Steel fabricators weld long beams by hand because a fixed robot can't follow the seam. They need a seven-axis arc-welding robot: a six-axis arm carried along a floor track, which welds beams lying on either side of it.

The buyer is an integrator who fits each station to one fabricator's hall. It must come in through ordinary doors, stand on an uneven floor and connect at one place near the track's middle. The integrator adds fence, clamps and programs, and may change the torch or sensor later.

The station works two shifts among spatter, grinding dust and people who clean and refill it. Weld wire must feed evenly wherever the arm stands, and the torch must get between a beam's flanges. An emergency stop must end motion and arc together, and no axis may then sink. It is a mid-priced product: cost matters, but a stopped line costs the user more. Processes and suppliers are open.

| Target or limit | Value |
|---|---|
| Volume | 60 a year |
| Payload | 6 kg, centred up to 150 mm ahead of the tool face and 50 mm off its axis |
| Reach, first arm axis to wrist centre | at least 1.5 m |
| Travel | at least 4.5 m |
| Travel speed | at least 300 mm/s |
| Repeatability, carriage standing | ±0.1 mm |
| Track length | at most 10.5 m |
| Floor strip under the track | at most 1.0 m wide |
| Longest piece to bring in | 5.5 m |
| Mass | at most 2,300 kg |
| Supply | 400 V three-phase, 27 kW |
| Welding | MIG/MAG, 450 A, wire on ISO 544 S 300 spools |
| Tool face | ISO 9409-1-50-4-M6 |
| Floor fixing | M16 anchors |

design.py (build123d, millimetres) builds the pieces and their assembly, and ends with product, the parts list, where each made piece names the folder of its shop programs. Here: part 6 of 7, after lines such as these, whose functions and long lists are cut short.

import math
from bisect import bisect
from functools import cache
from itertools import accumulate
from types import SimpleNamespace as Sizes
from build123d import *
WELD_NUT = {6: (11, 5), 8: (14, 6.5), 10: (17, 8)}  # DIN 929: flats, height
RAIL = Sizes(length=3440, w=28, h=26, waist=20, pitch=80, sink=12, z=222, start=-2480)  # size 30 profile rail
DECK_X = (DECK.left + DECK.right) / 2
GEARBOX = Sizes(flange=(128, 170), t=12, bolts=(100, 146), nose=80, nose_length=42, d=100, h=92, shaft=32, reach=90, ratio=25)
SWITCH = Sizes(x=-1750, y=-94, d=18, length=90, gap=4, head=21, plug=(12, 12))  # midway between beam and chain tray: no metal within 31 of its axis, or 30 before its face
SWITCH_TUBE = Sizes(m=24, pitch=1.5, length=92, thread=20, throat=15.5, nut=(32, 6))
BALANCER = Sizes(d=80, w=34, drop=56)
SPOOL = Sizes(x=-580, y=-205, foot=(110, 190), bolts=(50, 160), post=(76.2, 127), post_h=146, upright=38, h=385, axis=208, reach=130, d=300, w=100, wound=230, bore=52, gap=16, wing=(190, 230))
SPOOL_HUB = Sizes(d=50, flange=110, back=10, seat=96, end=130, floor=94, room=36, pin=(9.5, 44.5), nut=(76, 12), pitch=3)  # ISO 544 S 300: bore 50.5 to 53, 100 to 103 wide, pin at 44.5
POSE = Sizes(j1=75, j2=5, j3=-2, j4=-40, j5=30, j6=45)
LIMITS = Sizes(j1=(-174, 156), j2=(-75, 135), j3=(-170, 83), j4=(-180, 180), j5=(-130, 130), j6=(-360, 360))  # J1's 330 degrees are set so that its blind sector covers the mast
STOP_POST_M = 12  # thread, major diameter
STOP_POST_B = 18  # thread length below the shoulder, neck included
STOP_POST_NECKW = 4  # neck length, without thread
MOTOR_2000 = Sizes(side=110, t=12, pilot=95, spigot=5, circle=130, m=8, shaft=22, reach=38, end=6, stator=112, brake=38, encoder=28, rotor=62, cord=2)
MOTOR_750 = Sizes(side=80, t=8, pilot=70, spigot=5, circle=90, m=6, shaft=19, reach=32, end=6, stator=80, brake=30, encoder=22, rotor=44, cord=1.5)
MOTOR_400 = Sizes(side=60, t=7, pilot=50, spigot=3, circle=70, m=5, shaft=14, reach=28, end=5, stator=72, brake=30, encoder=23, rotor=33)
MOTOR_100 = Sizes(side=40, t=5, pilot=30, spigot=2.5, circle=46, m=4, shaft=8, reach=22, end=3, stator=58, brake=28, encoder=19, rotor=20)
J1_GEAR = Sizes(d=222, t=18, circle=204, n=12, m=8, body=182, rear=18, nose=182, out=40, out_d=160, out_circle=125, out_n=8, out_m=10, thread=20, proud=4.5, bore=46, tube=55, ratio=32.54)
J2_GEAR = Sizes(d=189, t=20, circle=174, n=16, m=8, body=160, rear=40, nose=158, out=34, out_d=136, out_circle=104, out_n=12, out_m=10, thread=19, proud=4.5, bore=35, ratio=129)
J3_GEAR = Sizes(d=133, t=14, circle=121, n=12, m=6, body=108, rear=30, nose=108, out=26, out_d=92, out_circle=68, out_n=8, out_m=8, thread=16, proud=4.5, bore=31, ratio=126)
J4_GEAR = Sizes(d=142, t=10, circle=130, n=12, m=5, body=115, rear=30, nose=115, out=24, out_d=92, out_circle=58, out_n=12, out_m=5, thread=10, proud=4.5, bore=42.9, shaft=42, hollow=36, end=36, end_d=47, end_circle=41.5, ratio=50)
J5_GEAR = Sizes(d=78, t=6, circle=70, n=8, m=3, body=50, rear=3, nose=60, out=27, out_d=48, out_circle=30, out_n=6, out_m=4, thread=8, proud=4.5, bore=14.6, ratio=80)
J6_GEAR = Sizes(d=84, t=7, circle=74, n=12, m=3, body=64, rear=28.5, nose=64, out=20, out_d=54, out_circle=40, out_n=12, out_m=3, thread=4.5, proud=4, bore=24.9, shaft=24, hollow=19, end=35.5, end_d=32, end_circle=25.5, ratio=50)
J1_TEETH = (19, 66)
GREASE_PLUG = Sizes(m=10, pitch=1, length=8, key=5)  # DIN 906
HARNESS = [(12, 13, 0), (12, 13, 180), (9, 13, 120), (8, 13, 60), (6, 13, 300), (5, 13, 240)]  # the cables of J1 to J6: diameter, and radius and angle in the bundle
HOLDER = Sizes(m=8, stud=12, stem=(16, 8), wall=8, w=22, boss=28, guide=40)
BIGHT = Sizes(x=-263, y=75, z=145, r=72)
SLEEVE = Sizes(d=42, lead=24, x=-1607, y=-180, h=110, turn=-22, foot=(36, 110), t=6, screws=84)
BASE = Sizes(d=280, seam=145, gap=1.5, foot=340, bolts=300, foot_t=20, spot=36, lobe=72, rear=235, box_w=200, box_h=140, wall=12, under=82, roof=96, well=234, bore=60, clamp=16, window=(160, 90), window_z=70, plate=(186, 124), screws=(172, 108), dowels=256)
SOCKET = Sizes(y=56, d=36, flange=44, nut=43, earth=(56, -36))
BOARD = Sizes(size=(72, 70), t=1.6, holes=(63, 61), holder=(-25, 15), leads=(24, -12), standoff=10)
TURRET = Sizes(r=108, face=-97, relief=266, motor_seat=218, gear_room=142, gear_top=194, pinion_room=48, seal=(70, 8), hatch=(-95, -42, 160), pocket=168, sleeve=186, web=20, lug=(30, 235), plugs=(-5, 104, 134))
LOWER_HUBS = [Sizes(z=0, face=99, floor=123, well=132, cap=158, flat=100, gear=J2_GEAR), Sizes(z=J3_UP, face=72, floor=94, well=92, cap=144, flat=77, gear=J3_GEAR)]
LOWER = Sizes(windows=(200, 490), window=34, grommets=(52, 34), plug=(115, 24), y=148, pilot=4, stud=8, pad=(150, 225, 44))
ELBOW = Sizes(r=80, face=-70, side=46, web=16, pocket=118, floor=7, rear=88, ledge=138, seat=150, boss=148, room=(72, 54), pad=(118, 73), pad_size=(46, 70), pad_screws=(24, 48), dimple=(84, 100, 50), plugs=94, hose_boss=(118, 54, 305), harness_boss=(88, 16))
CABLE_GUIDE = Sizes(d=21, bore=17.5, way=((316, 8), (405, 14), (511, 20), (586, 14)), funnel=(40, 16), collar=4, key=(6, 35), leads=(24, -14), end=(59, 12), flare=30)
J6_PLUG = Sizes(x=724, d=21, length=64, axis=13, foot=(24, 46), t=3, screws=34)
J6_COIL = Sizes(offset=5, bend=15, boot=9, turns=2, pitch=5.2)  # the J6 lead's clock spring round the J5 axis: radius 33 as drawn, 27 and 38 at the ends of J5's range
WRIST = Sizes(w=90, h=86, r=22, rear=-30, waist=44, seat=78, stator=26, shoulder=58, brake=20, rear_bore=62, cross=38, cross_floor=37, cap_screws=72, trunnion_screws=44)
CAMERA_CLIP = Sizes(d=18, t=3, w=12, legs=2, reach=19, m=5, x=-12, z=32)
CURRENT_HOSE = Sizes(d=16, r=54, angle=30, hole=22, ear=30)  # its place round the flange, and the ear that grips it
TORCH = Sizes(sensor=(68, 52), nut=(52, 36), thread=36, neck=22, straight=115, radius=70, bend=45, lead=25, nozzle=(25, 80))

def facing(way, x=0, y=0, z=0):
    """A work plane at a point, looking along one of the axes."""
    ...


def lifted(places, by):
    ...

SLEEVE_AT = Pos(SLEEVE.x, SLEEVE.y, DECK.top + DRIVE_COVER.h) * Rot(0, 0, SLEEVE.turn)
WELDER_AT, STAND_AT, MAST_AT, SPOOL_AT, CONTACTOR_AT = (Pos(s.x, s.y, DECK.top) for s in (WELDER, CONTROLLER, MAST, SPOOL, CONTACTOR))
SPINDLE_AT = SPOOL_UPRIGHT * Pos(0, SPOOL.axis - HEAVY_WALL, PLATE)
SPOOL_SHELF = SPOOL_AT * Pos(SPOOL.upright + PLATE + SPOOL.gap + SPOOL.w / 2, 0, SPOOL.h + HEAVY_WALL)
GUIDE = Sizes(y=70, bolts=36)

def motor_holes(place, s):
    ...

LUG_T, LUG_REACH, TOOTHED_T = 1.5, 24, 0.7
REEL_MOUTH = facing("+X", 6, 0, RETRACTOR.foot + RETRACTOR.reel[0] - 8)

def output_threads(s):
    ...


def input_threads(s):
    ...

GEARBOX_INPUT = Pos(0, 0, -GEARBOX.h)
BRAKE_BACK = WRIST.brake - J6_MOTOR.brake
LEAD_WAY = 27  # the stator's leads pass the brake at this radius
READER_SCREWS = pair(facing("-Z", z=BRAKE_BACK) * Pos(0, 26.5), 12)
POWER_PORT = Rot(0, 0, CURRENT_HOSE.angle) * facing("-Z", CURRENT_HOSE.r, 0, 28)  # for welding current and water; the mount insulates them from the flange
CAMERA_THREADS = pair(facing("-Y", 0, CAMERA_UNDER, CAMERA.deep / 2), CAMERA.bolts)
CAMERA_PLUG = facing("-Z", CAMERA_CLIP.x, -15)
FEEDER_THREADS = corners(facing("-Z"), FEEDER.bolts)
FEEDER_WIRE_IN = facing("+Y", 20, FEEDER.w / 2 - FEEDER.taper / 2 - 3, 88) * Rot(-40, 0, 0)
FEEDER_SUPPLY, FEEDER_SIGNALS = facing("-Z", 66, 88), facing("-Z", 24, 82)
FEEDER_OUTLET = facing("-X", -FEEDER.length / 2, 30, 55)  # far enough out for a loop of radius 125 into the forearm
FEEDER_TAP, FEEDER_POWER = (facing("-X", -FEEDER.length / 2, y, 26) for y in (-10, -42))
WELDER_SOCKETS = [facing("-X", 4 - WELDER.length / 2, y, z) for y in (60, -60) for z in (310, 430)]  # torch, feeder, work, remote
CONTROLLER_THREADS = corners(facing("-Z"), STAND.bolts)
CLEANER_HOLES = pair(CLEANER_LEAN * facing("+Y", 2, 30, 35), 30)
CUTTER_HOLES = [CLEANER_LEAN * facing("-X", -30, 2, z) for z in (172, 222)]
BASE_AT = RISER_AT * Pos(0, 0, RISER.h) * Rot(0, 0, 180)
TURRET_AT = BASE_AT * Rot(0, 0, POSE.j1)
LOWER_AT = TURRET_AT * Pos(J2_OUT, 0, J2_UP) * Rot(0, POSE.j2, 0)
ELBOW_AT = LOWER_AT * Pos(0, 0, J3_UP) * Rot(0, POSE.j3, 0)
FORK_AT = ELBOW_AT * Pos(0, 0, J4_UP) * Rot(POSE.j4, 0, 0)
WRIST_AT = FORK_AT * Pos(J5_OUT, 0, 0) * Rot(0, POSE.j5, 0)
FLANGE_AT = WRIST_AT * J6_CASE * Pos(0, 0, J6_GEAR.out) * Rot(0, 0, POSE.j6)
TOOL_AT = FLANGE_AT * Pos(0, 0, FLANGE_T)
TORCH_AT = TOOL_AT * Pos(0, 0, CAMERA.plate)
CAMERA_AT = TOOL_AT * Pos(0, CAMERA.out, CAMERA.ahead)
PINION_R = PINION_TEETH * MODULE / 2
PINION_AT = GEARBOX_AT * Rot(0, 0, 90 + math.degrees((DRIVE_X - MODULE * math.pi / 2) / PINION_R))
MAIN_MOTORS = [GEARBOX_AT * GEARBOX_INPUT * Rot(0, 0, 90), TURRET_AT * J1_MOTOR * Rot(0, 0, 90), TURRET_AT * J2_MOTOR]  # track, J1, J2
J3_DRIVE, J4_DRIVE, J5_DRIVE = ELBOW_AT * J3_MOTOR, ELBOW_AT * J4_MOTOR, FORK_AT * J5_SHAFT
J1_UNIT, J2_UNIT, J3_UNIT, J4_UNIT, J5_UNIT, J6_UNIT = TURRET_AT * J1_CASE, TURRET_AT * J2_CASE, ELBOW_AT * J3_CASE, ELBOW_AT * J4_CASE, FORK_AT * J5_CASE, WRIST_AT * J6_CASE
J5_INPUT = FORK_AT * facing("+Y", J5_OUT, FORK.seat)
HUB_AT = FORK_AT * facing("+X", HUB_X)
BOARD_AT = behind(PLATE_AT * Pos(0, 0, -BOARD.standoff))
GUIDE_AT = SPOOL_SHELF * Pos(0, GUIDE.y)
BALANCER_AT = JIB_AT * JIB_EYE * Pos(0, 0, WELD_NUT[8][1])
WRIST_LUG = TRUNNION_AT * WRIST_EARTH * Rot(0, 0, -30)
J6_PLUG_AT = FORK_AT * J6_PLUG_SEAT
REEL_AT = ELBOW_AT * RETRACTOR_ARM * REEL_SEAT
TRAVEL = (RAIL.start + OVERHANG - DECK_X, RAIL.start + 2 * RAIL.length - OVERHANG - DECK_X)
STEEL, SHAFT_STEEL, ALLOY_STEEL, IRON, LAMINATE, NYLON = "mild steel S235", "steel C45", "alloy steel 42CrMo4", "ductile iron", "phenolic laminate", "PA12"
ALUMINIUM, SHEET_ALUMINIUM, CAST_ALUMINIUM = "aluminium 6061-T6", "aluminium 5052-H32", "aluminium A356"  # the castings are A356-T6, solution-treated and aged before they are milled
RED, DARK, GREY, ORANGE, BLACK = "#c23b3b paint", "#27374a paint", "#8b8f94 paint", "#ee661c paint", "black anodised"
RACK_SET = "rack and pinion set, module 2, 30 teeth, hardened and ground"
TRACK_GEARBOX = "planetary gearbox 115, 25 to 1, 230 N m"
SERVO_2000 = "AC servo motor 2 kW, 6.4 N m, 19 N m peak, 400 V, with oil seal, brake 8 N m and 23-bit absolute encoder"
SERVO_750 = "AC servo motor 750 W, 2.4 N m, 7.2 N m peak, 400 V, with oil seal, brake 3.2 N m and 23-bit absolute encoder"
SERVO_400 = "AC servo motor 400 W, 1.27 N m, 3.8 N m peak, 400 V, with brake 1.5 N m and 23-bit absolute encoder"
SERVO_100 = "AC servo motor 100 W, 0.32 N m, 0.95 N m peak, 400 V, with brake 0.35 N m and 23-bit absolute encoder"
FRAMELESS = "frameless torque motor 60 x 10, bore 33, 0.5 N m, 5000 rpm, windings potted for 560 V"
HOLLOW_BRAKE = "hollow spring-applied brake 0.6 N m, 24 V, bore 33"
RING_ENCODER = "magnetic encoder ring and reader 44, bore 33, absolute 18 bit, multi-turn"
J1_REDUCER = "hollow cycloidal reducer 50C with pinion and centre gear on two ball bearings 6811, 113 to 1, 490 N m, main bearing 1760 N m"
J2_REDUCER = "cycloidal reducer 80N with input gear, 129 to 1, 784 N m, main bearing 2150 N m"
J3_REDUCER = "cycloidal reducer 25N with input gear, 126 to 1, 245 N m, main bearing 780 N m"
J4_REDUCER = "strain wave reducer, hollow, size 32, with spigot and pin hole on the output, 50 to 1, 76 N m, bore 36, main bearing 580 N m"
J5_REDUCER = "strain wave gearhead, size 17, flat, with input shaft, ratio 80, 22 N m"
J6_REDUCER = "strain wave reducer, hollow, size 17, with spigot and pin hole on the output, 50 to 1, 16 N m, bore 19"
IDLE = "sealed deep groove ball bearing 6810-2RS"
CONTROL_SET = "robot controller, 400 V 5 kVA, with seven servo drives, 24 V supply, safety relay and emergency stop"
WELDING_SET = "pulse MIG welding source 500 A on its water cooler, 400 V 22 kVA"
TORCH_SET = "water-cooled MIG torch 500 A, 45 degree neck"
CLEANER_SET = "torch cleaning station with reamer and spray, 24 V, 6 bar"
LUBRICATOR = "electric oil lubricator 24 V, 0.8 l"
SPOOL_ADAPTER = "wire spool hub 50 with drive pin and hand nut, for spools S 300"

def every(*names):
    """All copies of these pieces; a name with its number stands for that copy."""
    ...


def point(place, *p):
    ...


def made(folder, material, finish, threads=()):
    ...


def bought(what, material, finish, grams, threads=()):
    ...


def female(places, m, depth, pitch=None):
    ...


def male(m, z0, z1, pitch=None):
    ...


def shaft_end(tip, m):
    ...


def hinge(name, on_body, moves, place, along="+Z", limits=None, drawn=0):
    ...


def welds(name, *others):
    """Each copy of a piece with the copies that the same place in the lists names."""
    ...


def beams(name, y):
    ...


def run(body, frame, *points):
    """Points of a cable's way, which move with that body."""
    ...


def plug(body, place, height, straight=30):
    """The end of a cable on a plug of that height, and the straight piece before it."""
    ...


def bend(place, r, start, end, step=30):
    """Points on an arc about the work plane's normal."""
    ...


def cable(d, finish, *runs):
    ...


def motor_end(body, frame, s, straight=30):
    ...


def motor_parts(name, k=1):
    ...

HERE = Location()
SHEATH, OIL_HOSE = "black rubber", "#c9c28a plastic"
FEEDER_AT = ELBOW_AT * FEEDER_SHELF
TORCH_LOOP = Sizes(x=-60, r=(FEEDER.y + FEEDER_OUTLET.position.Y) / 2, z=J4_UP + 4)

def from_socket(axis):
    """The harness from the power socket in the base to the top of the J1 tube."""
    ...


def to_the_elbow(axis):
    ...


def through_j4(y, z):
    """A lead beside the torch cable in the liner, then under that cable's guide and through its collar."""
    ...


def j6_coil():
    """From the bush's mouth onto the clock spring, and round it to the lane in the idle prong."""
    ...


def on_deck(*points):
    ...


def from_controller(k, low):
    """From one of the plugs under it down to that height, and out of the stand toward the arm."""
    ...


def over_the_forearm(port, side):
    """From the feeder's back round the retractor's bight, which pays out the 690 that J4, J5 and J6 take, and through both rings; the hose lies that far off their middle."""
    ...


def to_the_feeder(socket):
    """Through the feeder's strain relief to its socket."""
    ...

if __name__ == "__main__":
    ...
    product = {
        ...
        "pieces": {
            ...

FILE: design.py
            "Hatch screw, thread lock": {"bought": "ISO7380 M6x8"},
            "Drive plate": made("drive_plate", STEEL, "zinc steel"),
            "Drive plate screw": {"bought": "ISO4762 M10x35"},
            "Gearbox housing": bought(TRACK_GEARBOX, "alloy steel", "grey steel", 4800, female(motor_holes(GEARBOX_INPUT, MOTOR_2000), 8, 18)),
            "Gearbox output shaft": bought(TRACK_GEARBOX, "alloy steel", "bright steel", 1700, shaft_end(GEARBOX.reach, 8)),
            "Gearbox sun gear": bought(TRACK_GEARBOX, "alloy steel", "bright steel", 300),
            "Gearbox screw": {"bought": "ISO4762 M8x22"},
            "Track pinion": bought(RACK_SET, "case-hardening steel 16MnCr5", "blackened steel", 650),
            "Pinion key": bought("parallel key DIN 6885 A 10 x 8 x 40", "steel C45", "bright steel", 24),
            "Pinion screw, thread lock": {"bought": "ISO4762 M8x20"},
            "Main motor stator": bought(SERVO_2000, "aluminium, electrical steel, copper", "black paint", 4300),
            "Main motor rotor": bought(SERVO_2000, "steel with neodymium magnets", "bright steel", 1900, shaft_end(MOTOR_2000.reach, MOTOR_2000.end)),
            "Main motor brake": bought(SERVO_2000, "steel, copper", "black paint", 1100),
            "Main motor encoder": bought(SERVO_2000, "PA6-GF30", "black plastic", 200),
            "Main motor key": bought("parallel key DIN 6885 A 6 x 6 x 22", "steel C45", "bright steel", 5),
            "Main motor screw": {"bought": "ISO4762 M8x22"},
            "Main motor hub screw, thread lock": {"bought": "ISO4762 M6x16"},
            "Drive hood": made("drive_hood", STEEL, DARK),
            "Drive side": made("drive_side", STEEL, DARK),
            "Drive hood screw, thread lock": {"bought": "ISO7380 M6x12"},
            "Sleeve holder": bought("hinged hose package clamp with rubber lining, bore 42, on a foot", "PA6-GF30", "black plastic", 130),
            "Sleeve holder screw": {"bought": "ISO4762 M6x16"},
            "Sleeve holder nut": {"bought": "ISO4032 M6"},
            "Limit switch": bought("fail-safe inductive limit switch M18 x 1, non-flush, 24 V, two monitored outputs, 8 mm", "brass", "nickel", 70, male(SWITCH.d, SWITCH.head, SWITCH.length - SWITCH.plug[1], 1)),
            "Switch tube": bought("threaded mounting sleeve M24 x 1.5, 92 long, with fixed stop, for sensors M18 x 1", "brass", "nickel", 130, male(SWITCH_TUBE.m, 0, SWITCH_TUBE.length, SWITCH_TUBE.pitch) + female([facing("-Z")], SWITCH.d, SWITCH_TUBE.thread, 1)),
            "Switch tube nut": bought("lock nut M24 x 1.5", "brass", "nickel", 21, female([Pos(0, 0, SWITCH_TUBE.nut[1])], SWITCH_TUBE.m, SWITCH_TUBE.nut[1], SWITCH_TUBE.pitch)),
            "Riser foot": made("riser_foot", STEEL, DARK),
            "Riser face": made("riser_face", STEEL, DARK),
            "Riser side": made("riser_side", STEEL, DARK),
            "Riser top": made("riser_top", STEEL, DARK),
            "Riser screw": {"bought": "ISO4762 M12x35"},
            "Mount dowel": {"bought": "ISO2338 10x20"},
            "Tow arm": made("tow_arm", STEEL, DARK),
            "Tow screw, thread lock": {"bought": "ISO7380 M6x20"},
            "Tow arm grommet": bought("cable grommet 16, bore 10", "rubber CR", "black rubber", 1),
            "Cleaner mount": made("cleaner_mount", STEEL, RED),
            "Cleaner stand": bought("swivel stand for a torch cleaning station", "aluminium", "light grey paint", 1200),
            "Torch cleaner": bought(CLEANER_SET, "aluminium, steel", "#1667a8 paint", 6500, female(lifted(CLEANER_HOLES, -10), 8, 14) + female(CUTTER_HOLES, 6, 15)),
            "Wire cutter": bought("pneumatic wire cutter, 6 bar", "aluminium, steel", "light grey paint", 2300),
            "Cutter screw": {"bought": "ISO4762 M6x25"},
            "Cleaner screw, thread lock": {"bought": "ISO4762 M8x25"},
            "Cleaner nut": {"bought": "ISO4032 M8"},
            "Swivel screw": {"bought": "ISO4762 M8x20"},
            "Oil pump": bought(LUBRICATOR, "PA6-GF30", "dark grey plastic", 1500),
            "Oil tank": bought(LUBRICATOR, "PC", "#b9b45a plastic", 900),
            "Pump screw, thread lock": {"bought": "ISO4762 M6x16"},
            "Stand plate": made("stand_plate", STEEL, DARK),
            "Stand leg": made("stand_leg", STEEL, DARK),
            "Stand screw, thread lock": {"bought": "ISO4762 M8x20"},
            "Controller": bought(CONTROL_SET, "steel sheet, electronics", "#565a64 paint", 28000, female(CONTROLLER_THREADS, 8, 16)),
            "Emergency stop button": bought(CONTROL_SET, "PA6", "red plastic", 50),
            "Controller screw, thread lock": {"bought": "ISO4762 M8x20"},
            "Water cooler": bought(WELDING_SET, "steel sheet", "#3a414a paint", 18000),
            "Welding source": bought(WELDING_SET, "steel sheet, electronics", "#3a414a paint", 42000),
            "Welder bezel": bought(WELDING_SET, "PC-ABS V0", "#d23c2e plastic", 4000),
            "Welder screw": {"bought": "ISO4762 M8x30"},
            "Weld contactor": bought("enclosed pair of safety contactors, 3 x 40 A, 400 V, coils 24 V, with mirror contacts", "steel sheet, PA6", "#565a64 paint", 1900),
            "Contactor screw, thread lock": {"bought": "ISO4762 M6x14"},
            "Mast foot": made("mast_foot", STEEL, RED),
            "Mast": made("mast", STEEL, RED),
            "Mast gusset": made("mast_gusset", STEEL, RED),
            "Mast cap": made("mast_cap", STEEL, RED),
            "Jib": made("jib", STEEL, RED),
            "Jib brace": made("jib_brace", STEEL, RED),
            "Mast screw, thread lock": {"bought": "ISO4762 M10x35"},
            "Cleat nut": bought("hexagon weld nut DIN 929 M10", "steel", RED, 11, female([Pos(0, 0, WELD_NUT[10][1])], 10, WELD_NUT[10][1])),
            "Cleat bolt, thread lock": {"bought": "ISO4017 M10x16"},
            "Jib nut": bought("hexagon weld nut DIN 929 M8", "steel", RED, 6, female([Pos(0, 0, WELD_NUT[8][1])], 8, WELD_NUT[8][1])),
            "Conduit balancer": bought("spring balancer 0.4 to 1 kg, cord 1.6 m, with stud M8", "PA6-GF30, spring steel", "grey plastic", 450, male(8, 0, -13)),
            "Spool foot": made("spool_foot", STEEL, DARK),
            "Spool upright": made("spool_upright", STEEL, DARK),
            "Spool cheek": made("spool_cheek", STEEL, DARK),
            "Spool shelf": made("spool_shelf", STEEL, DARK),
            "Spool foot screw, thread lock": {"bought": "ISO4762 M8x20"},
            "Spindle": made("spindle", SHAFT_STEEL, "blackened steel"),
            "Spindle screw": {"bought": "ISO4762 M6x16"},
            "Brake lining": bought("friction washer 20 x 44 x 2", "phenolic laminate", "brown plastic", 4),
            "Spool hub": bought(SPOOL_ADAPTER, "PA6-GF30", "black plastic", 300, male(SPOOL_HUB.d, SPOOL.gap + SPOOL_HUB.seat, SPOOL_HUB.end - 1, SPOOL_HUB.pitch)),
            "Wire spool": bought("spool D300 for 15 kg of welding wire 1.2, a third full", "PS, steel wire", "#d9d2d6 plastic", 6000),
            "Hub nut": bought(SPOOL_ADAPTER, "PA6-GF30", "black plastic", 35, female([Pos(0, 0, SPOOL_HUB.nut[1])], SPOOL_HUB.d, SPOOL_HUB.nut[1], SPOOL_HUB.pitch)),
            "Spool washer": made("spool_washer", STEEL, "zinc steel"),
            "Brake spring": bought("compression spring, wire 3, outside 28, 5 coils, free length 34, 17.6 N/mm", "spring steel", "zinc steel", 20),
            "Spring washer": bought("large washer ISO 7093, 10.5 x 30 x 2.5", "steel", "zinc steel", 12),
            "Spool screw, thread lock": {"bought": "ISO4762 M10x35"},
            "Wire straightener": bought("five-roll wire straightener with guide tube and insulating foot", "aluminium, steel", "aluminium", 900),
            "Straightener screw": {"bought": "ISO4762 M5x12"},
            "Base": made("base", IRON, ORANGE),
            "Base bolt": {"bought": "ISO4762 M16x45"},
            "Harness clamp": bought("split cable clamp bush 60, for six cables", "rubber NBR", "black rubber", 60),
            "Rating plate": bought("self-adhesive rating plate 58 x 66", "aluminium", "aluminium", 5),
            "Connector plate": made("connector_plate", STEEL, DARK),
            "Connector plate screw, thread lock": {"bought": "ISO4762 M5x10"},
            "Power socket": bought("keyed circular connector M36, 18 poles and earth, 630 V 16 A, socket and plug", "zinc", "nickel", 240, male(SOCKET.d, 0, -10, 1.5)),
            "Signal socket": bought("keyed circular connector M36, 40 poles, 50 V 3 A, screened, socket and plug", "zinc", "nickel", 220, male(SOCKET.d, 0, -10, 1.5)),
            "Socket nut": bought("ring nut M36 x 1.5", "brass", "nickel", 15, female([Pos(0, 0, 5)], SOCKET.d, 5, 1.5)),
            "Battery board": made("battery_board", "FR4", "green"),
            "Board standoff": bought("hexagon standoff M3 x 10, male and female", "brass", "nickel", 2, male(3, 0, -6) + female([Pos(0, 0, BOARD.standoff)], 3, 6)),
            "Board screw": {"bought": "ISO4762 M3x6"},
            "Main stop post": made("main_stop_post", ALLOY_STEEL, "blackened steel"),
            "Main stop sleeve": bought("polyurethane tube 64 x 30.5, 32 long, 90 Shore A", "TPU", "black rubber", 95),
            "Stop post": bought("shoulder screw 16 x 40, M12, ISO 7379, 12.9", "alloy steel", "blackened steel", 108, male(STOP_POST_M, -STOP_POST_NECKW, -STOP_POST_B)),
            "Stop sleeve": bought("elastomer spring ISO 10069, 50 x 17 x 25, 90 Shore A", "TPU", "black rubber", 52),
            "Turret": made("turret", IRON, ORANGE),
            "J1 reducer case": bought(J1_REDUCER, "alloy steel", "grey steel", 4100),
            "J1 reducer output": bought(J1_REDUCER, "bearing steel", "bright steel", 7700, female(output_threads(J1_GEAR), J1_GEAR.out_m, J1_GEAR.thread)),
            "J1 seal ring": {"bought": "ORING 178x2.5"},
            "J1 case screw": {"bought": "ISO4762 M8x30"},
            "J1 output screw": {"bought": "ISO4762 M10x40"},
            "J1 centre gear": bought(J1_REDUCER, "case-hardening steel 16MnCr5", "blackened steel", 1350),
            "Gear bearing inner ring": bought(J1_REDUCER, "bearing steel", "bright steel", 36),
            "Gear bearing outer ring": bought(J1_REDUCER, "bearing steel", "bright steel", 47),
            "J1 pinion": bought(J1_REDUCER, "case-hardening steel 16MnCr5", "blackened steel", 160),
            "J1 shaft seal": bought("radial shaft seal 55 x 70 x 8", "rubber NBR", "black rubber", 20),
            "Main motor seal ring": {"bought": "ORING 95x2"},
            "Grease plug": bought("taper screw plug DIN906 M10x1, steel, hexagon socket 5", "steel", "zinc steel", 4, male(GREASE_PLUG.m, 0, -GREASE_PLUG.length, GREASE_PLUG.pitch)),
            "Harness plate": made("harness_plate", STEEL, "zinc steel"),
            "Harness plate screw, thread lock": {"bought": "ISO7380 M6x10"},
            "Harness bush": bought("split strain relief bush 34, bore 23, with collar", "rubber CR", "black rubber", 11),
            "Lower arm": made("lower_arm", IRON, ORANGE),
            "Output seal ring": {"bought": "ORING 40x2.5"},
            "J2 reducer case": bought(J2_REDUCER, "alloy steel", "grey steel", 3800),
            "J2 reducer output": bought(J2_REDUCER, "bearing steel", "bright steel", 5300, female(output_threads(J2_GEAR), J2_GEAR.out_m, J2_GEAR.thread)),
            "J2 seal ring": {"bought": "ORING 156x2.5"},
            "J2 case screw": {"bought": "ISO4762 M8x35"},
            "J2 output screw": {"bought": "ISO4762 M10x35"},
            "J2 input gear": bought(J2_REDUCER, "case-hardening steel 16MnCr5", "blackened steel", 220),
            "Shoulder cap post": bought("hexagon standoff M6 x 35, male and female", "steel", "zinc steel", 21, male(6, 0, -LOWER.stud) + female([Pos(0, 0, LOWER_HUBS[0].cap - LOWER_HUBS[0].floor)], 6, 12)),
            "Shoulder cap": made("shoulder_cap", STEEL, ORANGE),
            "Elbow cap post": bought("hexagon standoff M6 x 50, male and female", "steel", "zinc steel", 30, male(6, 0, -LOWER.stud) + female([Pos(0, 0, LOWER_HUBS[1].cap - LOWER_HUBS[1].floor)], 6, 12)),
            "Elbow cap": made("elbow_cap", STEEL, ORANGE),
            "Hub cap screw, thread lock": {"bought": "ISO7380 M6x12"},
            "Arm grommet": bought("split strain relief bush 34, bore 23", "rubber CR", "black rubber", 13),
            "Core plug": bought("hole plug 24", "TPE", "black plastic", 4),
            "Elbow": made("elbow", CAST_ALUMINIUM, ORANGE),
            "J3 reducer case": bought(J3_REDUCER, "alloy steel", "grey steel", 1420),
            "J3 reducer output": bought(J3_REDUCER, "bearing steel", "bright steel", 2200, female(output_threads(J3_GEAR), J3_GEAR.out_m, J3_GEAR.thread)),
            "J3 seal ring": {"bought": "ORING 104x2.5"},
            "J3 case screw": {"bought": "ISO4762 M6x25"},
            "J3 output screw": {"bought": "ISO4762 M8x30"},
            "J3 input gear": bought(J3_REDUCER, "case-hardening steel 16MnCr5", "blackened steel", 150),
            "J3 motor stator": bought(SERVO_750, "aluminium, electrical steel, copper", "black paint", 1700),
            "J3 motor rotor": bought(SERVO_750, "steel with neodymium magnets", "bright steel", 750, shaft_end(MOTOR_750.reach, MOTOR_750.end)),
            "J3 motor brake": bought(SERVO_750, "steel, copper", "black paint", 500),
            "J3 motor encoder": bought(SERVO_750, "PA6-GF30", "black plastic", 100),
            "J3 motor key": bought("parallel key DIN 6885 A 6 x 6 x 20", "steel C45", "bright steel", 5),
            "J3 motor screw": {"bought": "ISO4762 M6x16"},
            "J3 motor hub screw, thread lock": {"bought": "ISO4762 M6x16"},
            "J3 motor seal ring": {"bought": "ORING 70x1.5"},
            "J4 reducer case": bought(J4_REDUCER, "alloy steel", "grey steel", 2000),
            "J4 reducer output": bought(J4_REDUCER, "bearing steel", "bright steel", 860, female(output_threads(J4_GEAR), J4_GEAR.out_m, J4_GEAR.thread)),
            "J4 case screw": {"bought": "ISO4762 M5x20"},
            "J4 output screw": {"bought": "ISO4762 M5x20"},
            "J4 wave generator": bought(J4_REDUCER, "alloy steel", "bright steel", 240, female(input_threads(J4_GEAR), 3, 4.5)),
            "J4 pulley": bought("timing pulley HTD 5M, 36 teeth, 9 mm belt, bored 36", "aluminium", "aluminium", 80),
            "J4 pulley screw, thread lock": {"bought": "ISO4762 M3x20"},
            "J4 belt": bought("timing belt HTD 5M, 9 wide, 340 long", "rubber CR", "black rubber", 14),
            "J4 plate": made("j4_plate", ALUMINIUM, "dark grey anodised"),
            "J4 plate screw": {"bought": "ISO4762 M5x16"},
            "J4 cover": made("j4_cover", ALUMINIUM, "dark grey anodised"),
            "J4 cover screw": {"bought": "ISO4762 M5x16"},
            "J4 liner": made("j4_liner", ALUMINIUM, "aluminium"),
            "J4 mouth ring": bought("bell-mouthed cable grommet, bore 30", "rubber CR", "black rubber", 6),
            "J4 motor stator": bought(SERVO_400, "aluminium, electrical steel, copper", "black paint", 900),
            "J4 motor rotor": bought(SERVO_400, "steel with neodymium magnets", "bright steel", 350, shaft_end(MOTOR_400.reach, MOTOR_400.end)),
            "J4 motor brake": bought(SERVO_400, "steel, copper", "black paint", 300),
            "J4 motor encoder": bought(SERVO_400, "PA6-GF30", "#e0506a plastic", 60),
            "J4 motor key": bought("parallel key DIN 6885 A 5 x 5 x 12", "steel C45", "bright steel", 2),
            "J4 motor screw": {"bought": "ISO4762 M5x14"},
            "J4 motor hub screw, thread lock": {"bought": "ISO4762 M5x12"},
            "J4 motor pulley": bought("timing pulley HTD 5M, 24 teeth, 9 mm belt, bore 14, keyway", "aluminium", "aluminium", 35),
            "Feeder bracket": made("feeder_bracket", SHEET_ALUMINIUM, "black paint"),
            "Feeder bracket screw, thread lock": {"bought": "ISO4762 M6x20"},
            "Wire feeder": bought("robot wire feeder, four rolls, 24 V 100 W, with encoder, gas valve and strain relief", "PA6-GF30, steel", "#232a36 plastic", 6000, female(FEEDER_THREADS, 6, 14)),
            "Feeder screw, thread lock": {"bought": "ISO4762 M6x20"},
            "Retractor arm": made("retractor_arm", ALUMINIUM, BLACK),
            "Retractor arm screw, thread lock": {"bought": "ISO4762 M6x25"},
            "Hose retractor": bought("spring retractor 1.5 to 2.5 kg, cord 0.6 m, with hose saddle and foot M8", "PA6-GF30, spring steel", "black plastic", 380, female([facing("-Z")], 8, 17)),
            "Retractor screw, thread lock": {"bought": "ISO4762 M8x40"},
            "Hose ring": bought("hinged hose guide ring, bore 40, on a swivel stud M8", "PA6-GF30, steel", "black plastic", 45, male(HOLDER.m, 0, -HOLDER.stud)),
            "Harness holder": bought("hinged cable clamp with rubber lining, bore 23, on a stud M8 with a locking collar", "PA6-GF30, steel", "black plastic", 32, male(HOLDER.m, 0, -HOLDER.stud)),
            "Forearm hub": made("forearm_hub", ALUMINIUM, ORANGE),
            "Output dowel": {"bought": "ISO2338 4x10"},
            "J4 liner bush": bought("polymer plain bush 32 x 36 x 8", "POM", "white plastic", 3),
            "Forearm tube": made("forearm_tube", ALUMINIUM, ORANGE),
            "Forearm screw": {"bought": "ISO4762 M6x20"},
            "Fork": made("fork", CAST_ALUMINIUM, ORANGE),
            "Cable guide": made("cable_guide", NYLON, "black plastic"),
            "J5 plate": made("j5_plate", ALUMINIUM, "aluminium"),
            "J5 plate screw": {"bought": "ISO4762 M4x14"},
            "J5 motor stator": bought(SERVO_100, "aluminium, electrical steel, copper", "black paint", 380),
            "J5 motor rotor": bought(SERVO_100, "steel with neodymium magnets", "bright steel", 110, shaft_end(MOTOR_100.reach, MOTOR_100.end)),
            "J5 motor brake": bought(SERVO_100, "steel, copper", "black paint", 130),
            "J5 motor encoder": bought(SERVO_100, "PA6-GF30", "black plastic", 30),
            "J5 motor screw": {"bought": "ISO4762 M4x10"},
            "J5 wave generator": bought(J5_REDUCER, "alloy steel", "bright steel", 32, shaft_end(MOTOR_100.reach, MOTOR_100.end)),
            "J5 key": bought("parallel key DIN 6885 A 2 x 2 x 8", "steel C45", "bright steel", 0.25),
            "J5 pulley": bought("timing pulley HTD 3M, 24 teeth, 9 mm belt, bore 8, keyway", "aluminium", "aluminium", 14),
            "J5 pulley screw, thread lock": {"bought": "ISO4762 M3x8"},
            "J5 belt": bought("timing belt HTD 3M, 9 wide, 750 long", "rubber CR", "black rubber", 18),
            "Side cover": made("side_cover", ALUMINIUM, ORANGE),
            "Side cover screw": {"bought": "ISO4762 M4x12"},
            "Wrist body": made("wrist_body", ALUMINIUM, BLACK),
            "J5 reducer case": bought(J5_REDUCER, "alloy steel", "grey steel", 330),
            "J5 reducer output": bought(J5_REDUCER, "bearing steel", "bright steel", 190, female(output_threads(J5_GEAR), J5_GEAR.out_m, J5_GEAR.thread)),
            "J5 case screw": {"bought": "ISO4762 M3x12"},
            "J5 output screw": {"bought": "ISO4762 M4x12"},
            "Idle bearing outer ring": bought(IDLE, "bearing steel", "bright steel", 30),
            "Bearing retainer": made("bearing_retainer", STEEL, "zinc steel"),
            "Retainer screw": {"bought": "ISO4762 M3x8"},
            "J6 plug": bought("keyed hybrid connector M17 on a foot, 3 poles and earth 630 V, 8 screened signal poles, socket and plug", "zinc", "nickel", 80),
            "J6 plug screw, thread lock": {"bought": "ISO4762 M4x10"},
            "Idle bearing inner ring": bought(IDLE, "bearing steel", "bright steel", 22),
            "Trunnion": made("trunnion", SHAFT_STEEL, "blackened steel"),
            "Trunnion screw": {"bought": "ISO4762 M3x30"},
            "Trunnion grommet": bought("split right-angle strain relief bush 20, bore 5", "rubber NBR", "black rubber", 9),
            "Wrist earth lug": bought("ring terminal 1 mm2, M3", "tinned copper", "nickel", 1),
            "Wrist earth screw, thread lock": {"bought": "ISO4762 M3x8"},
            "J6 motor stator": bought(FRAMELESS, "electrical steel, copper", "copper", 140),
            "J6 motor rotor": bought(FRAMELESS, "steel with neodymium magnets", "nickel", 54),
            "Rotor shaft": made("rotor_shaft", ALUMINIUM, "aluminium"),
            "Rotor shaft screw": {"bought": "ISO4762 M3x50"},
            "J6 key": bought("parallel key DIN 6885 A 2 x 2 x 8", "steel C45", "bright steel", 0.25),
            "J6 brake": bought(HOLLOW_BRAKE, "steel, copper", "blackened steel", 150, female(READER_SCREWS, 2.5, 7)),
            "Brake set screw, thread lock": {"bought": "ISO4026 M4x12"},
            "J6 brake disc": bought(HOLLOW_BRAKE, "steel", "bright steel", 30),
            "J6 encoder ring": bought(RING_ENCODER, "steel", "dark grey", 25),
            "Ring screw, thread lock": {"bought": "ISO4762 M2.5x8"},
            "J6 encoder reader": bought(RING_ENCODER, "PBT-GF30", "green plastic", 5),
            "Reader screw": {"bought": "ISO4762 M2.5x12"},
            "Wrist cap": made("wrist_cap", ALUMINIUM, BLACK),
            "Wrist cap screw": {"bought": "ISO4762 M3x10"},
            "J6 liner": made("j6_liner", ALUMINIUM, "aluminium"),
            "J6 mouth ring": bought("bell-mouthed cable grommet, bore 20", "rubber CR", "black rubber", 4),
            "J6 reducer case": bought(J6_REDUCER, "alloy steel", "grey steel", 680),
            "J6 reducer output": bought(J6_REDUCER, "bearing steel", "bright steel", 200, female(output_threads(J6_GEAR), J6_GEAR.out_m, J6_GEAR.thread)),
            "J6 case screw": {"bought": "ISO4762 M3x12"},
            "J6 output screw": {"bought": "ISO4762 M3x12"},
            "J6 wave generator": bought(J6_REDUCER, "alloy steel", "bright steel", 92, female(input_threads(J6_GEAR), 3, 4.5)),
            "Tool flange": made("tool_flange", SHAFT_STEEL, "blackened steel"),
            "J6 liner bush": bought("polymer plain bush 17.5 x 20 x 5", "POM", "white plastic", 0.5),
            "Flange dowel": {"bought": "ISO2338 6x20"},
            "Camera bracket": made("camera_bracket", SHEET_ALUMINIUM, BLACK),
            "Camera insulator": made("camera_insulator", LAMINATE, "brown plastic"),
            "Seam camera": bought("laser seam camera, 24 V, Ethernet", "aluminium, glass", "#25344c paint", 550, female(CAMERA_THREADS, 5, 13)),
            "Camera bush": bought("shouldered insulating bush for M5, 5.2 x 7 x 10, collar 12 x 2", LAMINATE, "brown plastic", 0.5),
            "Camera screw": {"bought": "ISO4762 M5x25"},
            "Camera hose clip": bought("cushioned hose clip for 18 mm conduit, M5", "steel, rubber EPDM", "black rubber", 11),
            "Hose clip screw, thread lock": {"bought": "ISO7380 M5x10"},
            "Current hose bush": bought("split strain relief bush 22, bore 16", "rubber CR", "black rubber", 3),
            "Shock sensor": bought("hollow insulated torch mount with shock sensor, 24 V", "aluminium", "aluminium", 520, male(TORCH.thread, TORCH.sensor[1], TORCH.sensor[1] + 14, 1.5)),
            "Shock sensor screw": {"bought": "ISO4762 M6x25"},
            "Torch neck": bought(TORCH_SET, "copper, stainless steel", "bright steel", 620),
            "Torch nut": bought(TORCH_SET, "PA6-GF30", "#d8364a plastic", 70, female([Pos(0, 0, TORCH.sensor[1] + 14)], TORCH.thread, 14, 1.5)),
            "Gas nozzle": bought(TORCH_SET, "copper", "nickel", 90),
        },
        "bodies": {
            "frame": every("Foot plate", "Sleeper", "Beam", "Cross tie", "Rail strip", "Rack strip", "Stop shoulder", "Switch flag", "Cover support", "Chain tray", "Glide bar", "End plate", "End hood", "Splice pad",
                           "Splice plate", "Splice bolt", "Splice dowel", "Levelling screw", "Levelling nut", "Foot cover", "Foot cover screw", "Guide rail", "Rail screw", "Rack", "Rack screw", "End stop",
                           "End stop screw", "Buffer", "Buffer nut", "Rail cover", "Cover screw", "Drag chain lower run", "Chain clamp", "Chain bolt, thread lock", "Chain nut", "Supply block",
                           "Supply screw, thread lock", "Earth washer-1", "Earth lug-1", "Earth screw, thread lock-1", "Supply plate", "Line clamp", "Line clamp screw, thread lock", "Tray nut", "Tray grommet"),
            "carriage": every("Drag chain upper run", "Earth washer-2", "Earth lug-2", "Earth screw, thread lock-2", "Earth washer-3", "Earth lug-3", "Earth screw, thread lock-3", "Guide block", "Block bracket", "Block screw", "Deck", "Deck rib", "Rib screw", "Pinion guard",
                              "Guard screw, thread lock", "Deck grommet", "Oil clip", "Oil clip screw, thread lock", "Deck screw", "Short skirt", "Long skirt", "Hatch nut", "Skirt screw, thread lock", "Skirt hatch", "Hatch screw, thread lock",
                              "Drive plate", "Drive plate screw", "Gearbox housing", "Gearbox screw", "Main motor stator-1", "Main motor brake-1", "Main motor encoder-1",
                              "Main motor screw-1", "Main motor screw-2", "Main motor screw-3", "Main motor screw-4", "Drive hood", "Drive side", "Drive hood screw, thread lock",
                              "Limit switch", "Switch tube", "Switch tube nut", "Sleeve holder", "Sleeve holder screw", "Sleeve holder nut", "Riser foot", "Riser face", "Riser side", "Riser top", "Riser screw", "Mount dowel", "Tow arm", "Tow screw, thread lock", "Tow arm grommet",
                              "Cleaner mount", "Cleaner stand", "Torch cleaner", "Wire cutter", "Cutter screw", "Cleaner screw, thread lock", "Cleaner nut", "Swivel screw", "Oil pump",
                              "Oil tank", "Pump screw, thread lock", "Stand plate", "Stand leg", "Stand screw, thread lock", "Controller", "Emergency stop button",
                              "Controller screw, thread lock", "Water cooler", "Welding source", "Welder bezel", "Welder screw", "Weld contactor", "Contactor screw, thread lock", "Mast foot", "Mast", "Mast gusset", "Mast cap", "Jib",
                              "Jib brace", "Mast screw, thread lock", "Cleat nut", "Cleat bolt, thread lock", "Jib nut", "Conduit balancer", "Spool foot", "Spool upright", "Spool cheek",
                              "Spool shelf", "Spool foot screw, thread lock", "Spindle", "Spindle screw", "Brake lining", "Spool washer", "Brake spring", "Spring washer", "Spool screw, thread lock", "Wire straightener",
                              "Straightener screw", "Base", "Base bolt", "Harness clamp", "Rating plate", "Connector plate", "Connector plate screw, thread lock", "Power socket", "Signal socket",
                              "Socket nut", "Battery board", "Board standoff", "Board screw", "J1 reducer output", "J1 output screw",
                              "Main stop post-1", "Main stop sleeve-1", "Gear bearing inner ring"),
            "pinion": every("Gearbox output shaft", "Track pinion", "Pinion key", "Pinion screw, thread lock"),
            "track rotor": every("Gearbox sun gear", "Main motor rotor-1", "Main motor key-1", "Main motor hub screw, thread lock-1"),
            "turret": every("Main motor stator-2", "Main motor stator-3", "Main motor brake-2", "Main motor brake-3", "Main motor encoder-2", "Main motor encoder-3", "Main motor screw-5",
                            "Main motor screw-6", "Main motor screw-7", "Main motor screw-8", "Main motor screw-9", "Main motor screw-10", "Main motor screw-11", "Main motor screw-12",
                            "Turret", "J1 reducer case", "J1 seal ring", "J1 case screw", "J1 shaft seal", "Main motor seal ring", "Grease plug-1", "Grease plug-2", "Grease plug-3",
                            "Grease plug-4", "J2 reducer case", "J2 seal ring", "J2 case screw", "Main stop post-2", "Main stop post-3", "Main stop sleeve-2", "Main stop sleeve-3",
                            "Harness plate", "Harness plate screw, thread lock", "Harness bush"),
            "J1 rotor": every("Main motor rotor-2", "Main motor key-2", "Main motor hub screw, thread lock-2", "J1 pinion"),
            "J2 rotor": every("Main motor rotor-3", "Main motor key-3", "Main motor hub screw, thread lock-3", "J2 input gear"),
            "spool": every("Wire spool", "Hub nut", "Spool hub"),
            "J1 centre gear": every("J1 centre gear", "Gear bearing outer ring"),
            "elbow": every("Grease plug-5", "Grease plug-6", "Elbow", "J3 reducer case", "J3 seal ring", "J3 case screw", "J3 motor stator", "J3 motor brake", "J3 motor encoder",
                           "J3 motor screw", "J3 motor seal ring", "J4 reducer case", "J4 case screw", "J4 belt", "J4 plate", "J4 plate screw", "J4 cover", "J4 cover screw", "J4 liner", "J4 mouth ring", "J4 motor stator",
                           "J4 motor brake", "J4 motor encoder", "J4 motor screw", "Feeder bracket", "Feeder bracket screw, thread lock", "Wire feeder", "Feeder screw, thread lock",
                           "Retractor arm", "Retractor arm screw, thread lock", "Hose retractor", "Retractor screw, thread lock", "Hose ring-1", "Harness holder"),
            "lower arm": every("Lower arm", "Output seal ring", "J2 reducer output", "J2 output screw", "Shoulder cap post", "Shoulder cap", "Elbow cap post", "Elbow cap", "Hub cap screw, thread lock",
                               "Arm grommet", "Core plug", "J3 reducer output", "J3 output screw", "Stop post", "Stop sleeve"),
            "J3 rotor": every("J3 input gear", "J3 motor rotor", "J3 motor key", "J3 motor hub screw, thread lock"),
            "forearm": every("J4 reducer output", "J4 output screw", "Output dowel-1", "Forearm hub", "J4 liner bush", "Forearm tube", "Forearm screw", "Fork", "J5 plate", "J5 plate screw", "J5 motor stator", "J5 motor brake",
                             "J5 motor encoder", "J5 motor screw", "J5 belt", "Side cover", "Side cover screw", "J5 reducer case", "J5 case screw", "Idle bearing outer ring", "Bearing retainer", "Retainer screw", "J6 plug", "J6 plug screw, thread lock",
                             "Cable guide", "Hose ring-2"),
            "J4 input": every("J4 wave generator", "J4 pulley", "J4 pulley screw, thread lock"),
            "J4 rotor": every("J4 motor rotor", "J4 motor key", "J4 motor hub screw, thread lock", "J4 motor pulley"),
            "J5 rotor": every("J5 motor rotor", "J5 key-1", "J5 pulley-1", "J5 pulley screw, thread lock-1"),
            "J5 input": every("J5 wave generator", "J5 key-2", "J5 pulley-2", "J5 pulley screw, thread lock-2"),
            "wrist": every("Wrist body", "J5 reducer output", "J5 output screw", "Idle bearing inner ring", "Trunnion", "Trunnion screw", "Trunnion grommet", "Wrist earth lug", "Wrist earth screw, thread lock", "J6 motor stator", "J6 brake", "Brake set screw, thread lock", "J6 encoder reader",
                           "Reader screw", "Wrist cap", "Wrist cap screw", "J6 liner", "J6 mouth ring", "J6 reducer case", "J6 case screw"),
            "J6 rotor": every("J6 motor rotor", "Rotor shaft", "Rotor shaft screw", "J6 key", "J6 brake disc", "J6 encoder ring", "Ring screw, thread lock", "J6 wave generator"),
            "flange": every("J6 reducer output", "J6 output screw", "Output dowel-2", "Tool flange", "J6 liner bush", "Flange dowel", "Camera bracket", "Camera insulator", "Seam camera", "Camera bush", "Camera screw", "Camera hose clip",
                            "Hose clip screw, thread lock", "Current hose bush", "Shock sensor", "Shock sensor screw", "Torch neck", "Torch nut", "Gas nozzle"),
        },
        "joins": [
            *welds("Foot plate", every("Sleeper") * 2), *welds("Sleeper", beams("Sleeper", -1), beams("Sleeper", 1)), *welds("Cross tie", beams("Cross tie", -1), beams("Cross tie", 1)),
            *welds("Splice pad", beams("Splice pad", 0)), *welds("Supply plate", "Beam-3"), *welds("Rail strip", beams("Rail strip", 0)), *welds("Rack strip", beams("Rack strip", 0)), *welds("Switch flag", beams("Switch flag", 0)), *welds("Cover support", beams("Cover support", 1)),
            *welds("Chain tray", *([f"Cross tie-{k + end}" for k in (1, 2, 3, 4, 6, 7, 8, 9)] for end in (0, 1))),
            *welds("Glide bar", "Chain tray-5"), *welds("Stop shoulder", [f"Rail strip-{k}" for k in (1, 6, 5, 10)]), *welds("Hatch nut", ["Long skirt-1"] * 4 + ["Long skirt-2"] * 4),
            *welds("End plate", ["Beam-1", "Beam-3"], ["Beam-2", "Beam-4"]), *welds("End hood", ["End plate-1", "End plate-1", "End plate-2", "End plate-2"]),
            *welds("Riser face", "Riser foot-1", "Riser top-1"), *welds("Riser side", "Riser foot-1", "Riser top-1", "Riser face-1", "Riser face-2"), *welds("Tow arm", "Riser side-1", "Cleaner mount-1"),
            *welds("Drive side", "Drive hood-1"), *welds("Stand leg", "Stand plate-1", "Stand plate-2"),
            *welds("Mast", "Mast foot-1", "Mast cap-1", "Jib-1"), *welds("Mast gusset", "Mast foot-1", "Mast-1"), *welds("Jib brace", "Mast-1", "Jib-1"), *welds("Cleat nut", "Mast-1"), *welds("Jib nut", "Jib-1"),
            *welds("Spool upright", "Spool foot-1", "Spool shelf-1"), *welds("Spool cheek", "Spool foot-1", "Spool upright-1"),
            *([copy, "Tow arm-1", "press"] for copy in every("Tow arm grommet")), *([copy, "Deck-1", "press"] for copy in every("Deck grommet")), ["Tray grommet-1", "Chain tray-5", "press"], ["Harness clamp-1", "Base-1", "press"], *([copy, "Lower arm-1", "press"] for copy in every("Arm grommet")),
            ["J1 shaft seal-1", "Turret-1", "press"], ["Core plug-1", "Lower arm-1", "press"], ["Flange dowel-1", "Tool flange-1", "press"],

            ["Idle bearing inner ring-1", "Trunnion-1", "press"], ["Trunnion grommet-1", "Trunnion-1", "press"], ["J4 liner bush-1", "Forearm hub-1", "press"], ["J6 liner bush-1", "Tool flange-1", "press"],
            *([dowel, pad, "press"] for dowel, pad in zip(every("Splice dowel"), every("Splice pad"))), *([dowel, under, "press"] for dowel, under in zip(every("Mount dowel"), ["Deck-1"] * 2 + ["Riser top-1"] * 2)),
            *([post, casting, "glue"] for post, casting in zip(every("Main stop post"), ("Base-1", "Turret-1", "Turret-1"))), ["Harness bush-1", "Harness plate-1", "press"], ["Current hose bush-1", "Camera bracket-1", "press"],
            ["Rating plate-1", "Base-1", "glue"], ["J4 liner-1", "J4 cover-1", "glue"], ["J4 mouth ring-1", "J4 cover-1", "glue"], ["J6 mouth ring-1", "Wrist cap-1", "glue"],
            ["J6 liner-1", "Wrist cap-1", "glue"], ["J6 motor stator-1", "Wrist body-1", "glue"], ["J6 motor rotor-1", "Rotor shaft-1", "glue"],
        ],
        # J1 to J3 run on to their stop posts just beyond their ranges; within these, the controller's zones keep the arm off the floor and the carriage's equipment
        "joints": [
            {"name": "track", "type": "slide", "on": "frame", "moves": "carriage", "at": [DECK_X, 0, RAIL.z], "axis": [1, 0, 0], "range": list(TRAVEL)},
            hinge("J1", "carriage", "turret", TURRET_AT * Pos(0, 0, BASE.seam), "+Z", LIMITS.j1, POSE.j1),
            hinge("J2", "turret", "lower arm", LOWER_AT * Pos(0, TURRET.face), "+Y", LIMITS.j2, POSE.j2),
            hinge("J3", "lower arm", "elbow", ELBOW_AT * Pos(0, ELBOW.face), "+Y", LIMITS.j3, POSE.j3),
            hinge("J4", "elbow", "forearm", HUB_AT, "+Z", LIMITS.j4, POSE.j4),
            hinge("J5", "forearm", "wrist", WRIST_AT, "+Y", LIMITS.j5, POSE.j5),
            hinge("J6", "wrist", "flange", FLANGE_AT, "+Z", LIMITS.j6, POSE.j6),
            hinge("pinion", "carriage", "pinion", PINION_AT, "-Z"), hinge("track rotor", "carriage", "track rotor", MAIN_MOTORS[0], "-Z"),
            hinge("J1 centre gear", "turret", "J1 centre gear", J1_UNIT, "-Z"), hinge("J1 rotor", "turret", "J1 rotor", MAIN_MOTORS[1], "-Z"),
            hinge("J2 rotor", "turret", "J2 rotor", MAIN_MOTORS[2], "-Z"), hinge("J3 rotor", "elbow", "J3 rotor", J3_DRIVE, "-Z"),
            hinge("J4 input", "elbow", "J4 input", J4_UNIT), hinge("J4 rotor", "elbow", "J4 rotor", J4_DRIVE),
            hinge("J5 input", "forearm", "J5 input", J5_INPUT), hinge("J5 rotor", "forearm", "J5 rotor", J5_DRIVE), hinge("J6 rotor", "wrist", "J6 rotor", J6_UNIT),
            {**hinge("spool", "carriage", "spool", SPINDLE_AT * Pos(0, 0, SPOOL.gap + SPOOL.w / 2)), "holds_by": ["Spool hub-1", "Brake lining-1"]},
        ],
        "stops": [{"joint": "track", "at": TRAVEL[0], "between": ["Block bracket-1", "Buffer-1"]}, {"joint": "track", "at": TRAVEL[1], "between": ["Block bracket-3", "Buffer-3"]}],
        "couples": [
            {"follows": "pinion", "drive": "track", "ratio": -math.degrees(1 / PINION_R), "between": ["Track pinion-1", "Rack-1"], "unit": True},
            {"follows": "track rotor", "drive": "pinion", "ratio": GEARBOX.ratio, "between": ["Gearbox sun gear-1", "Gearbox output shaft-1"], "unit": True},
            {"follows": "J1 centre gear", "drive": "J1", "ratio": J1_GEAR.ratio, "between": ["J1 centre gear-1", "J1 reducer output-1"], "unit": True},
            {"follows": "J1 rotor", "drive": "J1 centre gear", "ratio": -J1_TEETH[1] / J1_TEETH[0], "between": ["J1 pinion-1", "J1 centre gear-1"]},
            {"follows": "J2 rotor", "drive": "J2", "ratio": J2_GEAR.ratio, "between": ["J2 input gear-1", "J2 reducer output-1"], "unit": True},
            {"follows": "J3 rotor", "drive": "J3", "ratio": -J3_GEAR.ratio, "between": ["J3 input gear-1", "J3 reducer output-1"], "unit": True},
            {"follows": "J4 input", "drive": "J4", "ratio": -J4_GEAR.ratio, "between": ["J4 wave generator-1", "J4 reducer output-1"], "unit": True},
            {"follows": "J4 rotor", "drive": "J4 input", "between": ["J4 motor pulley-1", "J4 pulley-1"], "belt": "J4 belt-1"},
            {"follows": "J5 input", "drive": "J5", "ratio": -J5_GEAR.ratio, "between": ["J5 wave generator-1", "J5 reducer output-1"], "unit": True},
            {"follows": "J5 rotor", "drive": "J5 input", "between": ["J5 pulley-1", "J5 pulley-2"], "belt": "J5 belt-1"},
            {"follows": "J6 rotor", "drive": "J6", "ratio": -J6_GEAR.ratio, "between": ["J6 wave generator-1", "J6 reducer output-1"], "unit": True},
        ],
        # No rating is above the reducer's, or above motor torque x ratio x 0.85
        "drives": [
            {"joint": "track", "by": motor_parts("Main motor", 1)[:2], "rated": 3000, "peak": 8000, "speed": 333, "brake": True},
            {"joint": "J1", "by": motor_parts("Main motor", 2)[:2], "rated": 490, "peak": 1225, "speed": 175, "brake": True},
            {"joint": "J2", "by": motor_parts("Main motor", 3)[:2], "rated": 700, "peak": 1900, "speed": 175, "brake": True},
            {"joint": "J3", "by": motor_parts("J3 motor")[:2], "rated": 245, "peak": 610, "speed": 185, "brake": True},
            {"joint": "J4", "by": motor_parts("J4 motor")[:2], "rated": 39, "peak": 98, "speed": 330, "brake": True},
            {"joint": "J5", "by": motor_parts("J5 motor")[:2], "rated": 21, "peak": 43, "speed": 360, "brake": True},
            {"joint": "J6", "by": motor_parts("J6 motor")[:2], "rated": 16, "peak": 34, "speed": 600, "brake": True},
        ],
        "tools": [{"on": "Tool flange-1", "at": point(TOOL_AT), "payload_kg": 6}],
        # Mains, 3 x 400 V, from the supply block on the far beam through the drag chain: 10 A to the controller, 32 A by the weld contactor to the welding source. Their isolator and fuses stand in the hall's board.
        #   Earth: from the supply block to the bed, from the controller to the deck, and from the J6 lead's core to the trunnion inside the wrist, each on a screw of its own; straps join connector plate and base to riser, and mast to spool holder.
        # DC link, 560 V, in the controller: seven servo drives. Each motor has one hybrid cable with its three phases, earth, brake pair, two encoder pairs and battery pair:
        #   track, J1, J2: 4.5 A, 14 A peak, 1.5 mm2. J3: 2 A, 6 A peak, 0.75 mm2. J4: 1.2 A, 3.6 A peak, 0.5 mm2. J5, J6: 0.5 A, 1.5 A peak, 0.25 mm2.
        #   The track motor's goes straight to the controller. The arm's six part in the base: 18 phases and earth to the 630 V power socket; 12 brake, 24 encoder and 2 battery poles to the signal socket.
        #   A lead from each socket goes to the controller. The J6 lead has a plug in the fork's idle prong: 3 phases and earth, and 2 brake, 4 encoder and 2 battery poles.
        # 24 V, 10 A, in the controller: seven brake outputs of 1 A, the weld contactor's coils, limit switch, lubricator and torch cleaner, seam camera and shock sensor (by the sleeve and the feeder).
        # 5 V, 1 A, in the drives: the encoders; 3.6 V from the battery board in the base keeps the count of all seven while the power is off, the track's by the signal lead and the controller.
        # Welding source: 500 A, gas, water, and 24 V 5 A for the feeder, by the sleeve; the work lead, 150 mm2, goes back through the drag chain in a compartment of its own.
        # The emergency stop button, the limit switch and the hall's stop line, with the buttons at the cell's fence, open the safety relay on two channels. It cuts all drives, lets the brakes fall,
        #   drops the weld contactor, which ends arc, wire feed and gas, and takes the 24 V off the torch cleaner, whose valves then vent.
        "cables": [
            cable(HARNESS[0][0], SHEATH, from_socket(1), run("turret", TURRET_AT, (-15, 2, 294), (0, 36, 353), (15, 102, 377), (-7, 135, 382), (-39, 144, 383), (-71, 129, 382)), motor_end("turret", MAIN_MOTORS[1], MOTOR_2000, 48)),
            cable(HARNESS[1][0], SHEATH, from_socket(2), run("turret", TURRET_AT, (14, 16, 300), (6, 68, 390)), motor_end("turret", MAIN_MOTORS[2], MOTOR_2000, 50)),
            cable(HARNESS[2][0], SHEATH, to_the_elbow(3), run("elbow", ELBOW_AT, (-117, 64, -33), (-107, 105, -19)), motor_end("elbow", J3_DRIVE, MOTOR_750, 35)),
            cable(HARNESS[3][0], SHEATH, to_the_elbow(4), run("elbow", ELBOW_AT, (-128, 57, -30), (-139, 103, -3), (-141, 59, 92), (-135, -5, 145), (-100, -65, 200), (-55, -85, 268)), motor_end("elbow", J4_DRIVE, MOTOR_400, 25)),
            cable(HARNESS[4][0], SHEATH, to_the_elbow(5), run("elbow", ELBOW_AT, (-129, 58, -41), (-125, 106, -3), (-95, 56, 100), (-50, 20, 168)), through_j4(5, -19), run("forearm", FORK_AT, (440, -14, -17)), motor_end("forearm", J5_DRIVE, MOTOR_100, 18)),
            # the J6 lead, through its plug and its clock spring; inside the wrist it parts to earth screw, stator and encoder
            cable(HARNESS[5][0], SHEATH, to_the_elbow(6), run("elbow", ELBOW_AT, (-123, 61, -44), (-115, 110, 8), (-88, 42, 95), (-48, 8, 166)), through_j4(-5, -10),
                  run("forearm", FORK_AT, (450, -22, -2), (490, -44, 12), (518, -62, 14), (560, -78, 8)), plug("forearm", J6_PLUG_AT * facing("-X", z=J6_PLUG.axis), J6_PLUG.length / 2)),
            cable(HARNESS[5][0], SHEATH, plug("forearm", J6_PLUG_AT * facing("+X", z=J6_PLUG.axis), J6_PLUG.length / 2, 12)[::-1], run("forearm", FORK_AT, (792, -76, -6), (818, -72.5, -20)), j6_coil()[::-1],
                  run("wrist", WRIST_AT, (-J6_COIL.offset, -60, 0), (-J6_COIL.offset, -47, 0), (-3, -36, 0), (BRAKE_BACK, -LEAD_WAY, 0))),
            cable(1.5, "#7fb23a plastic", run("wrist", WRIST_LUG, (0, LUG_REACH / 2, 2), (0, LUG_REACH / 2 + 2, 2.3)), run("wrist", WRIST_AT, (8, -35, -2), (BRAKE_BACK - 1, -LEAD_WAY - 2, -1))),
            cable(3, SHEATH, run("wrist", WRIST_AT, (BRAKE_BACK - 1, -LEAD_WAY, 0), (WRIST.brake, -LEAD_WAY, 0), (WRIST.stator - 1, -LEAD_WAY + 0.5, 0))),
            cable(2.5, SHEATH, run("wrist", WRIST_AT, (BRAKE_BACK - 1, -LEAD_WAY, 2), (1, -23, 14), (1, -15, 22), (1, -9, 25))),
            cable(10, "grey plastic", run("carriage", BASE_AT, (18 - BASE.rear, SOCKET.y, BASE.window_z), (55 - BASE.rear, 50, BASE.window_z - 8), (112 - BASE.rear, 26, BASE.window_z - 34), (-62, 6, 20))),
            cable(3, "red plastic", run("carriage", BOARD_AT, (*BOARD.leads, BOARD.t), (25, -12, 16), (38, -7, 29), (52, -2, 19), (55, -1, 8))),
            cable(3, "red plastic", run("carriage", BOARD_AT, (-BOARD.leads[0], BOARD.leads[1], BOARD.t), (-21, -12, 18), (5, -10, 34), (42, -4, 32), (54, 2, 19), (55, 3, 8))),
            # torch cable with wire and gas, through liners and guide; its loop behind the elbow gives 268 mm, and a bend of radius 85 at the ends of J5's range takes 227
            cable(14, SHEATH, plug("elbow", FEEDER_AT * FEEDER_OUTLET, 18, 90)[::-1],
                  run("elbow", ELBOW_AT * Pos(0, 0, TORCH_LOOP.z), (TORCH_LOOP.x + 40, 2 * TORCH_LOOP.r, 0), *bend(Pos(TORCH_LOOP.x, TORCH_LOOP.r), TORCH_LOOP.r, 90, 270), (TORCH_LOOP.x + 40, 0, 0), (70, 0, 0), (180, 0, 0)),
                  run("forearm", FORK_AT, *((x, 0, z) for x, z in (*CABLE_GUIDE.way, (600, 14), (645, 17), (700, 29), (752, 37), (790, 31)))),
                  run("wrist", WRIST_AT, (-36, 0, 0), (-15, 0, 0), (95, 0, 0)), run("flange", TORCH_AT, (0, 0, 10), (0, 0, TORCH.sensor[1] + 14))),
            # camera and shock sensor leads, in a hose over the forearm
            cable(CAMERA_CLIP.d, "#4a4c50 plastic", over_the_forearm(FEEDER_TAP, 9), run("forearm", FORK_AT, (660, -62, 88), (770, -42, 84), (860, -46, 70)), run("flange", CAMERA_AT * CAMERA_PLUG, (0, 1, 70), (0, 1, 42), (0, 0, 14))),
            cable(5, SHEATH, run("flange", CAMERA_AT, (-40, -14, 0), (-39, -18, -14)), run("flange", TORCH_AT, (-36, 42, 28), (-24, 24, 26))),
            # water-cooled current cable and the water's return, in a hose beside it
            cable(CURRENT_HOSE.d, SHEATH, over_the_forearm(FEEDER_POWER, -9), run("forearm", FORK_AT, (660, -42, 100), (770, -12, 100), (860, 8, 78)), run("flange", TORCH_AT * POWER_PORT, (0, 0, 50), (0, 0, 38), (0, 0, 18))),
            cable(3, "grey plastic", run("elbow", REEL_AT * REEL_MOUTH, (0, 0, 24), (0, 0, 30)), run("elbow", ELBOW_AT, (BIGHT.x - BIGHT.r, BIGHT.y + 10, BIGHT.z - 12))),
            # welding wire from the spool; its conduit, 3.2 m long; and the balancer's cord, in whose ring the conduit slides
            cable(1.2, "copper", run("carriage", SPOOL_SHELF, (0, SPOOL.wound / 2, SPOOL.axis - SPOOL.h + 20), (0, GUIDE.y + 6, -60)), run("carriage", GUIDE_AT, (0, 0, -14))),
            cable(12, "#58a6c8 plastic", plug("carriage", GUIDE_AT, 248, 40)[::-1], on_deck((-438, -110, 1167), (-393, -30, 1301), (-519, 40, 1451), (-739, 70, 1664), (-869, 90, 1760), (-1033, 270, 1643), (-1198, 470, 1388), (-1409, 470, 1271)),
                  run("turret", HERE, (-1571, 160, 1362), (-1690, -190, 1514), (-1769, -520, 1747)), plug("elbow", FEEDER_AT * FEEDER_WIRE_IN, 42, 25)),
            cable(3, "grey plastic", run("carriage", BALANCER_AT, (0, 0, BALANCER.drop + BALANCER.d / 2), (0, 0, 150)), on_deck((-866, 92, 1766))),
            # sleeve with welding current, gas, water and the feeder's supply, 2.35 m long for the 2.2 m that the arm's reach takes; beside it the camera and shock sensor lead
            cable(SLEEVE.d, "#252b35 rubber", plug("carriage", WELDER_AT * WELDER_SOCKETS[1], 20, 30)[::-1], run("carriage", SLEEVE_AT, (16, 0, SLEEVE.h), (-16, 0, SLEEVE.h)),
                  on_deck((-1692, -112, 766), (-1734, 22, 731), (-1756, 187, 684), (-1784, 331, 732), (-1801, 386, 863), (-1807, 307, 1033)),
                  run("turret", HERE, (-1808, 20, 1185), (-1813, -270, 1365), (-1818, -485, 1482)), run("elbow", HERE, (-1830, -595, 1554)), to_the_feeder(FEEDER_SUPPLY)),
            cable(SLEEVE.lead, "#252b35 rubber", from_controller(2, 440), on_deck((-1600, 250, 450), (-1750, 380, 480), (-1842, 470, 640), (-1850, 470, 860), (-1830, 340, 1062)),
                  run("turret", HERE, (-1818, 50, 1222), (-1820, -250, 1405), (-1826, -450, 1512)), run("elbow", HERE, (-1836, -555, 1590)), to_the_feeder(FEEDER_SIGNALS)),
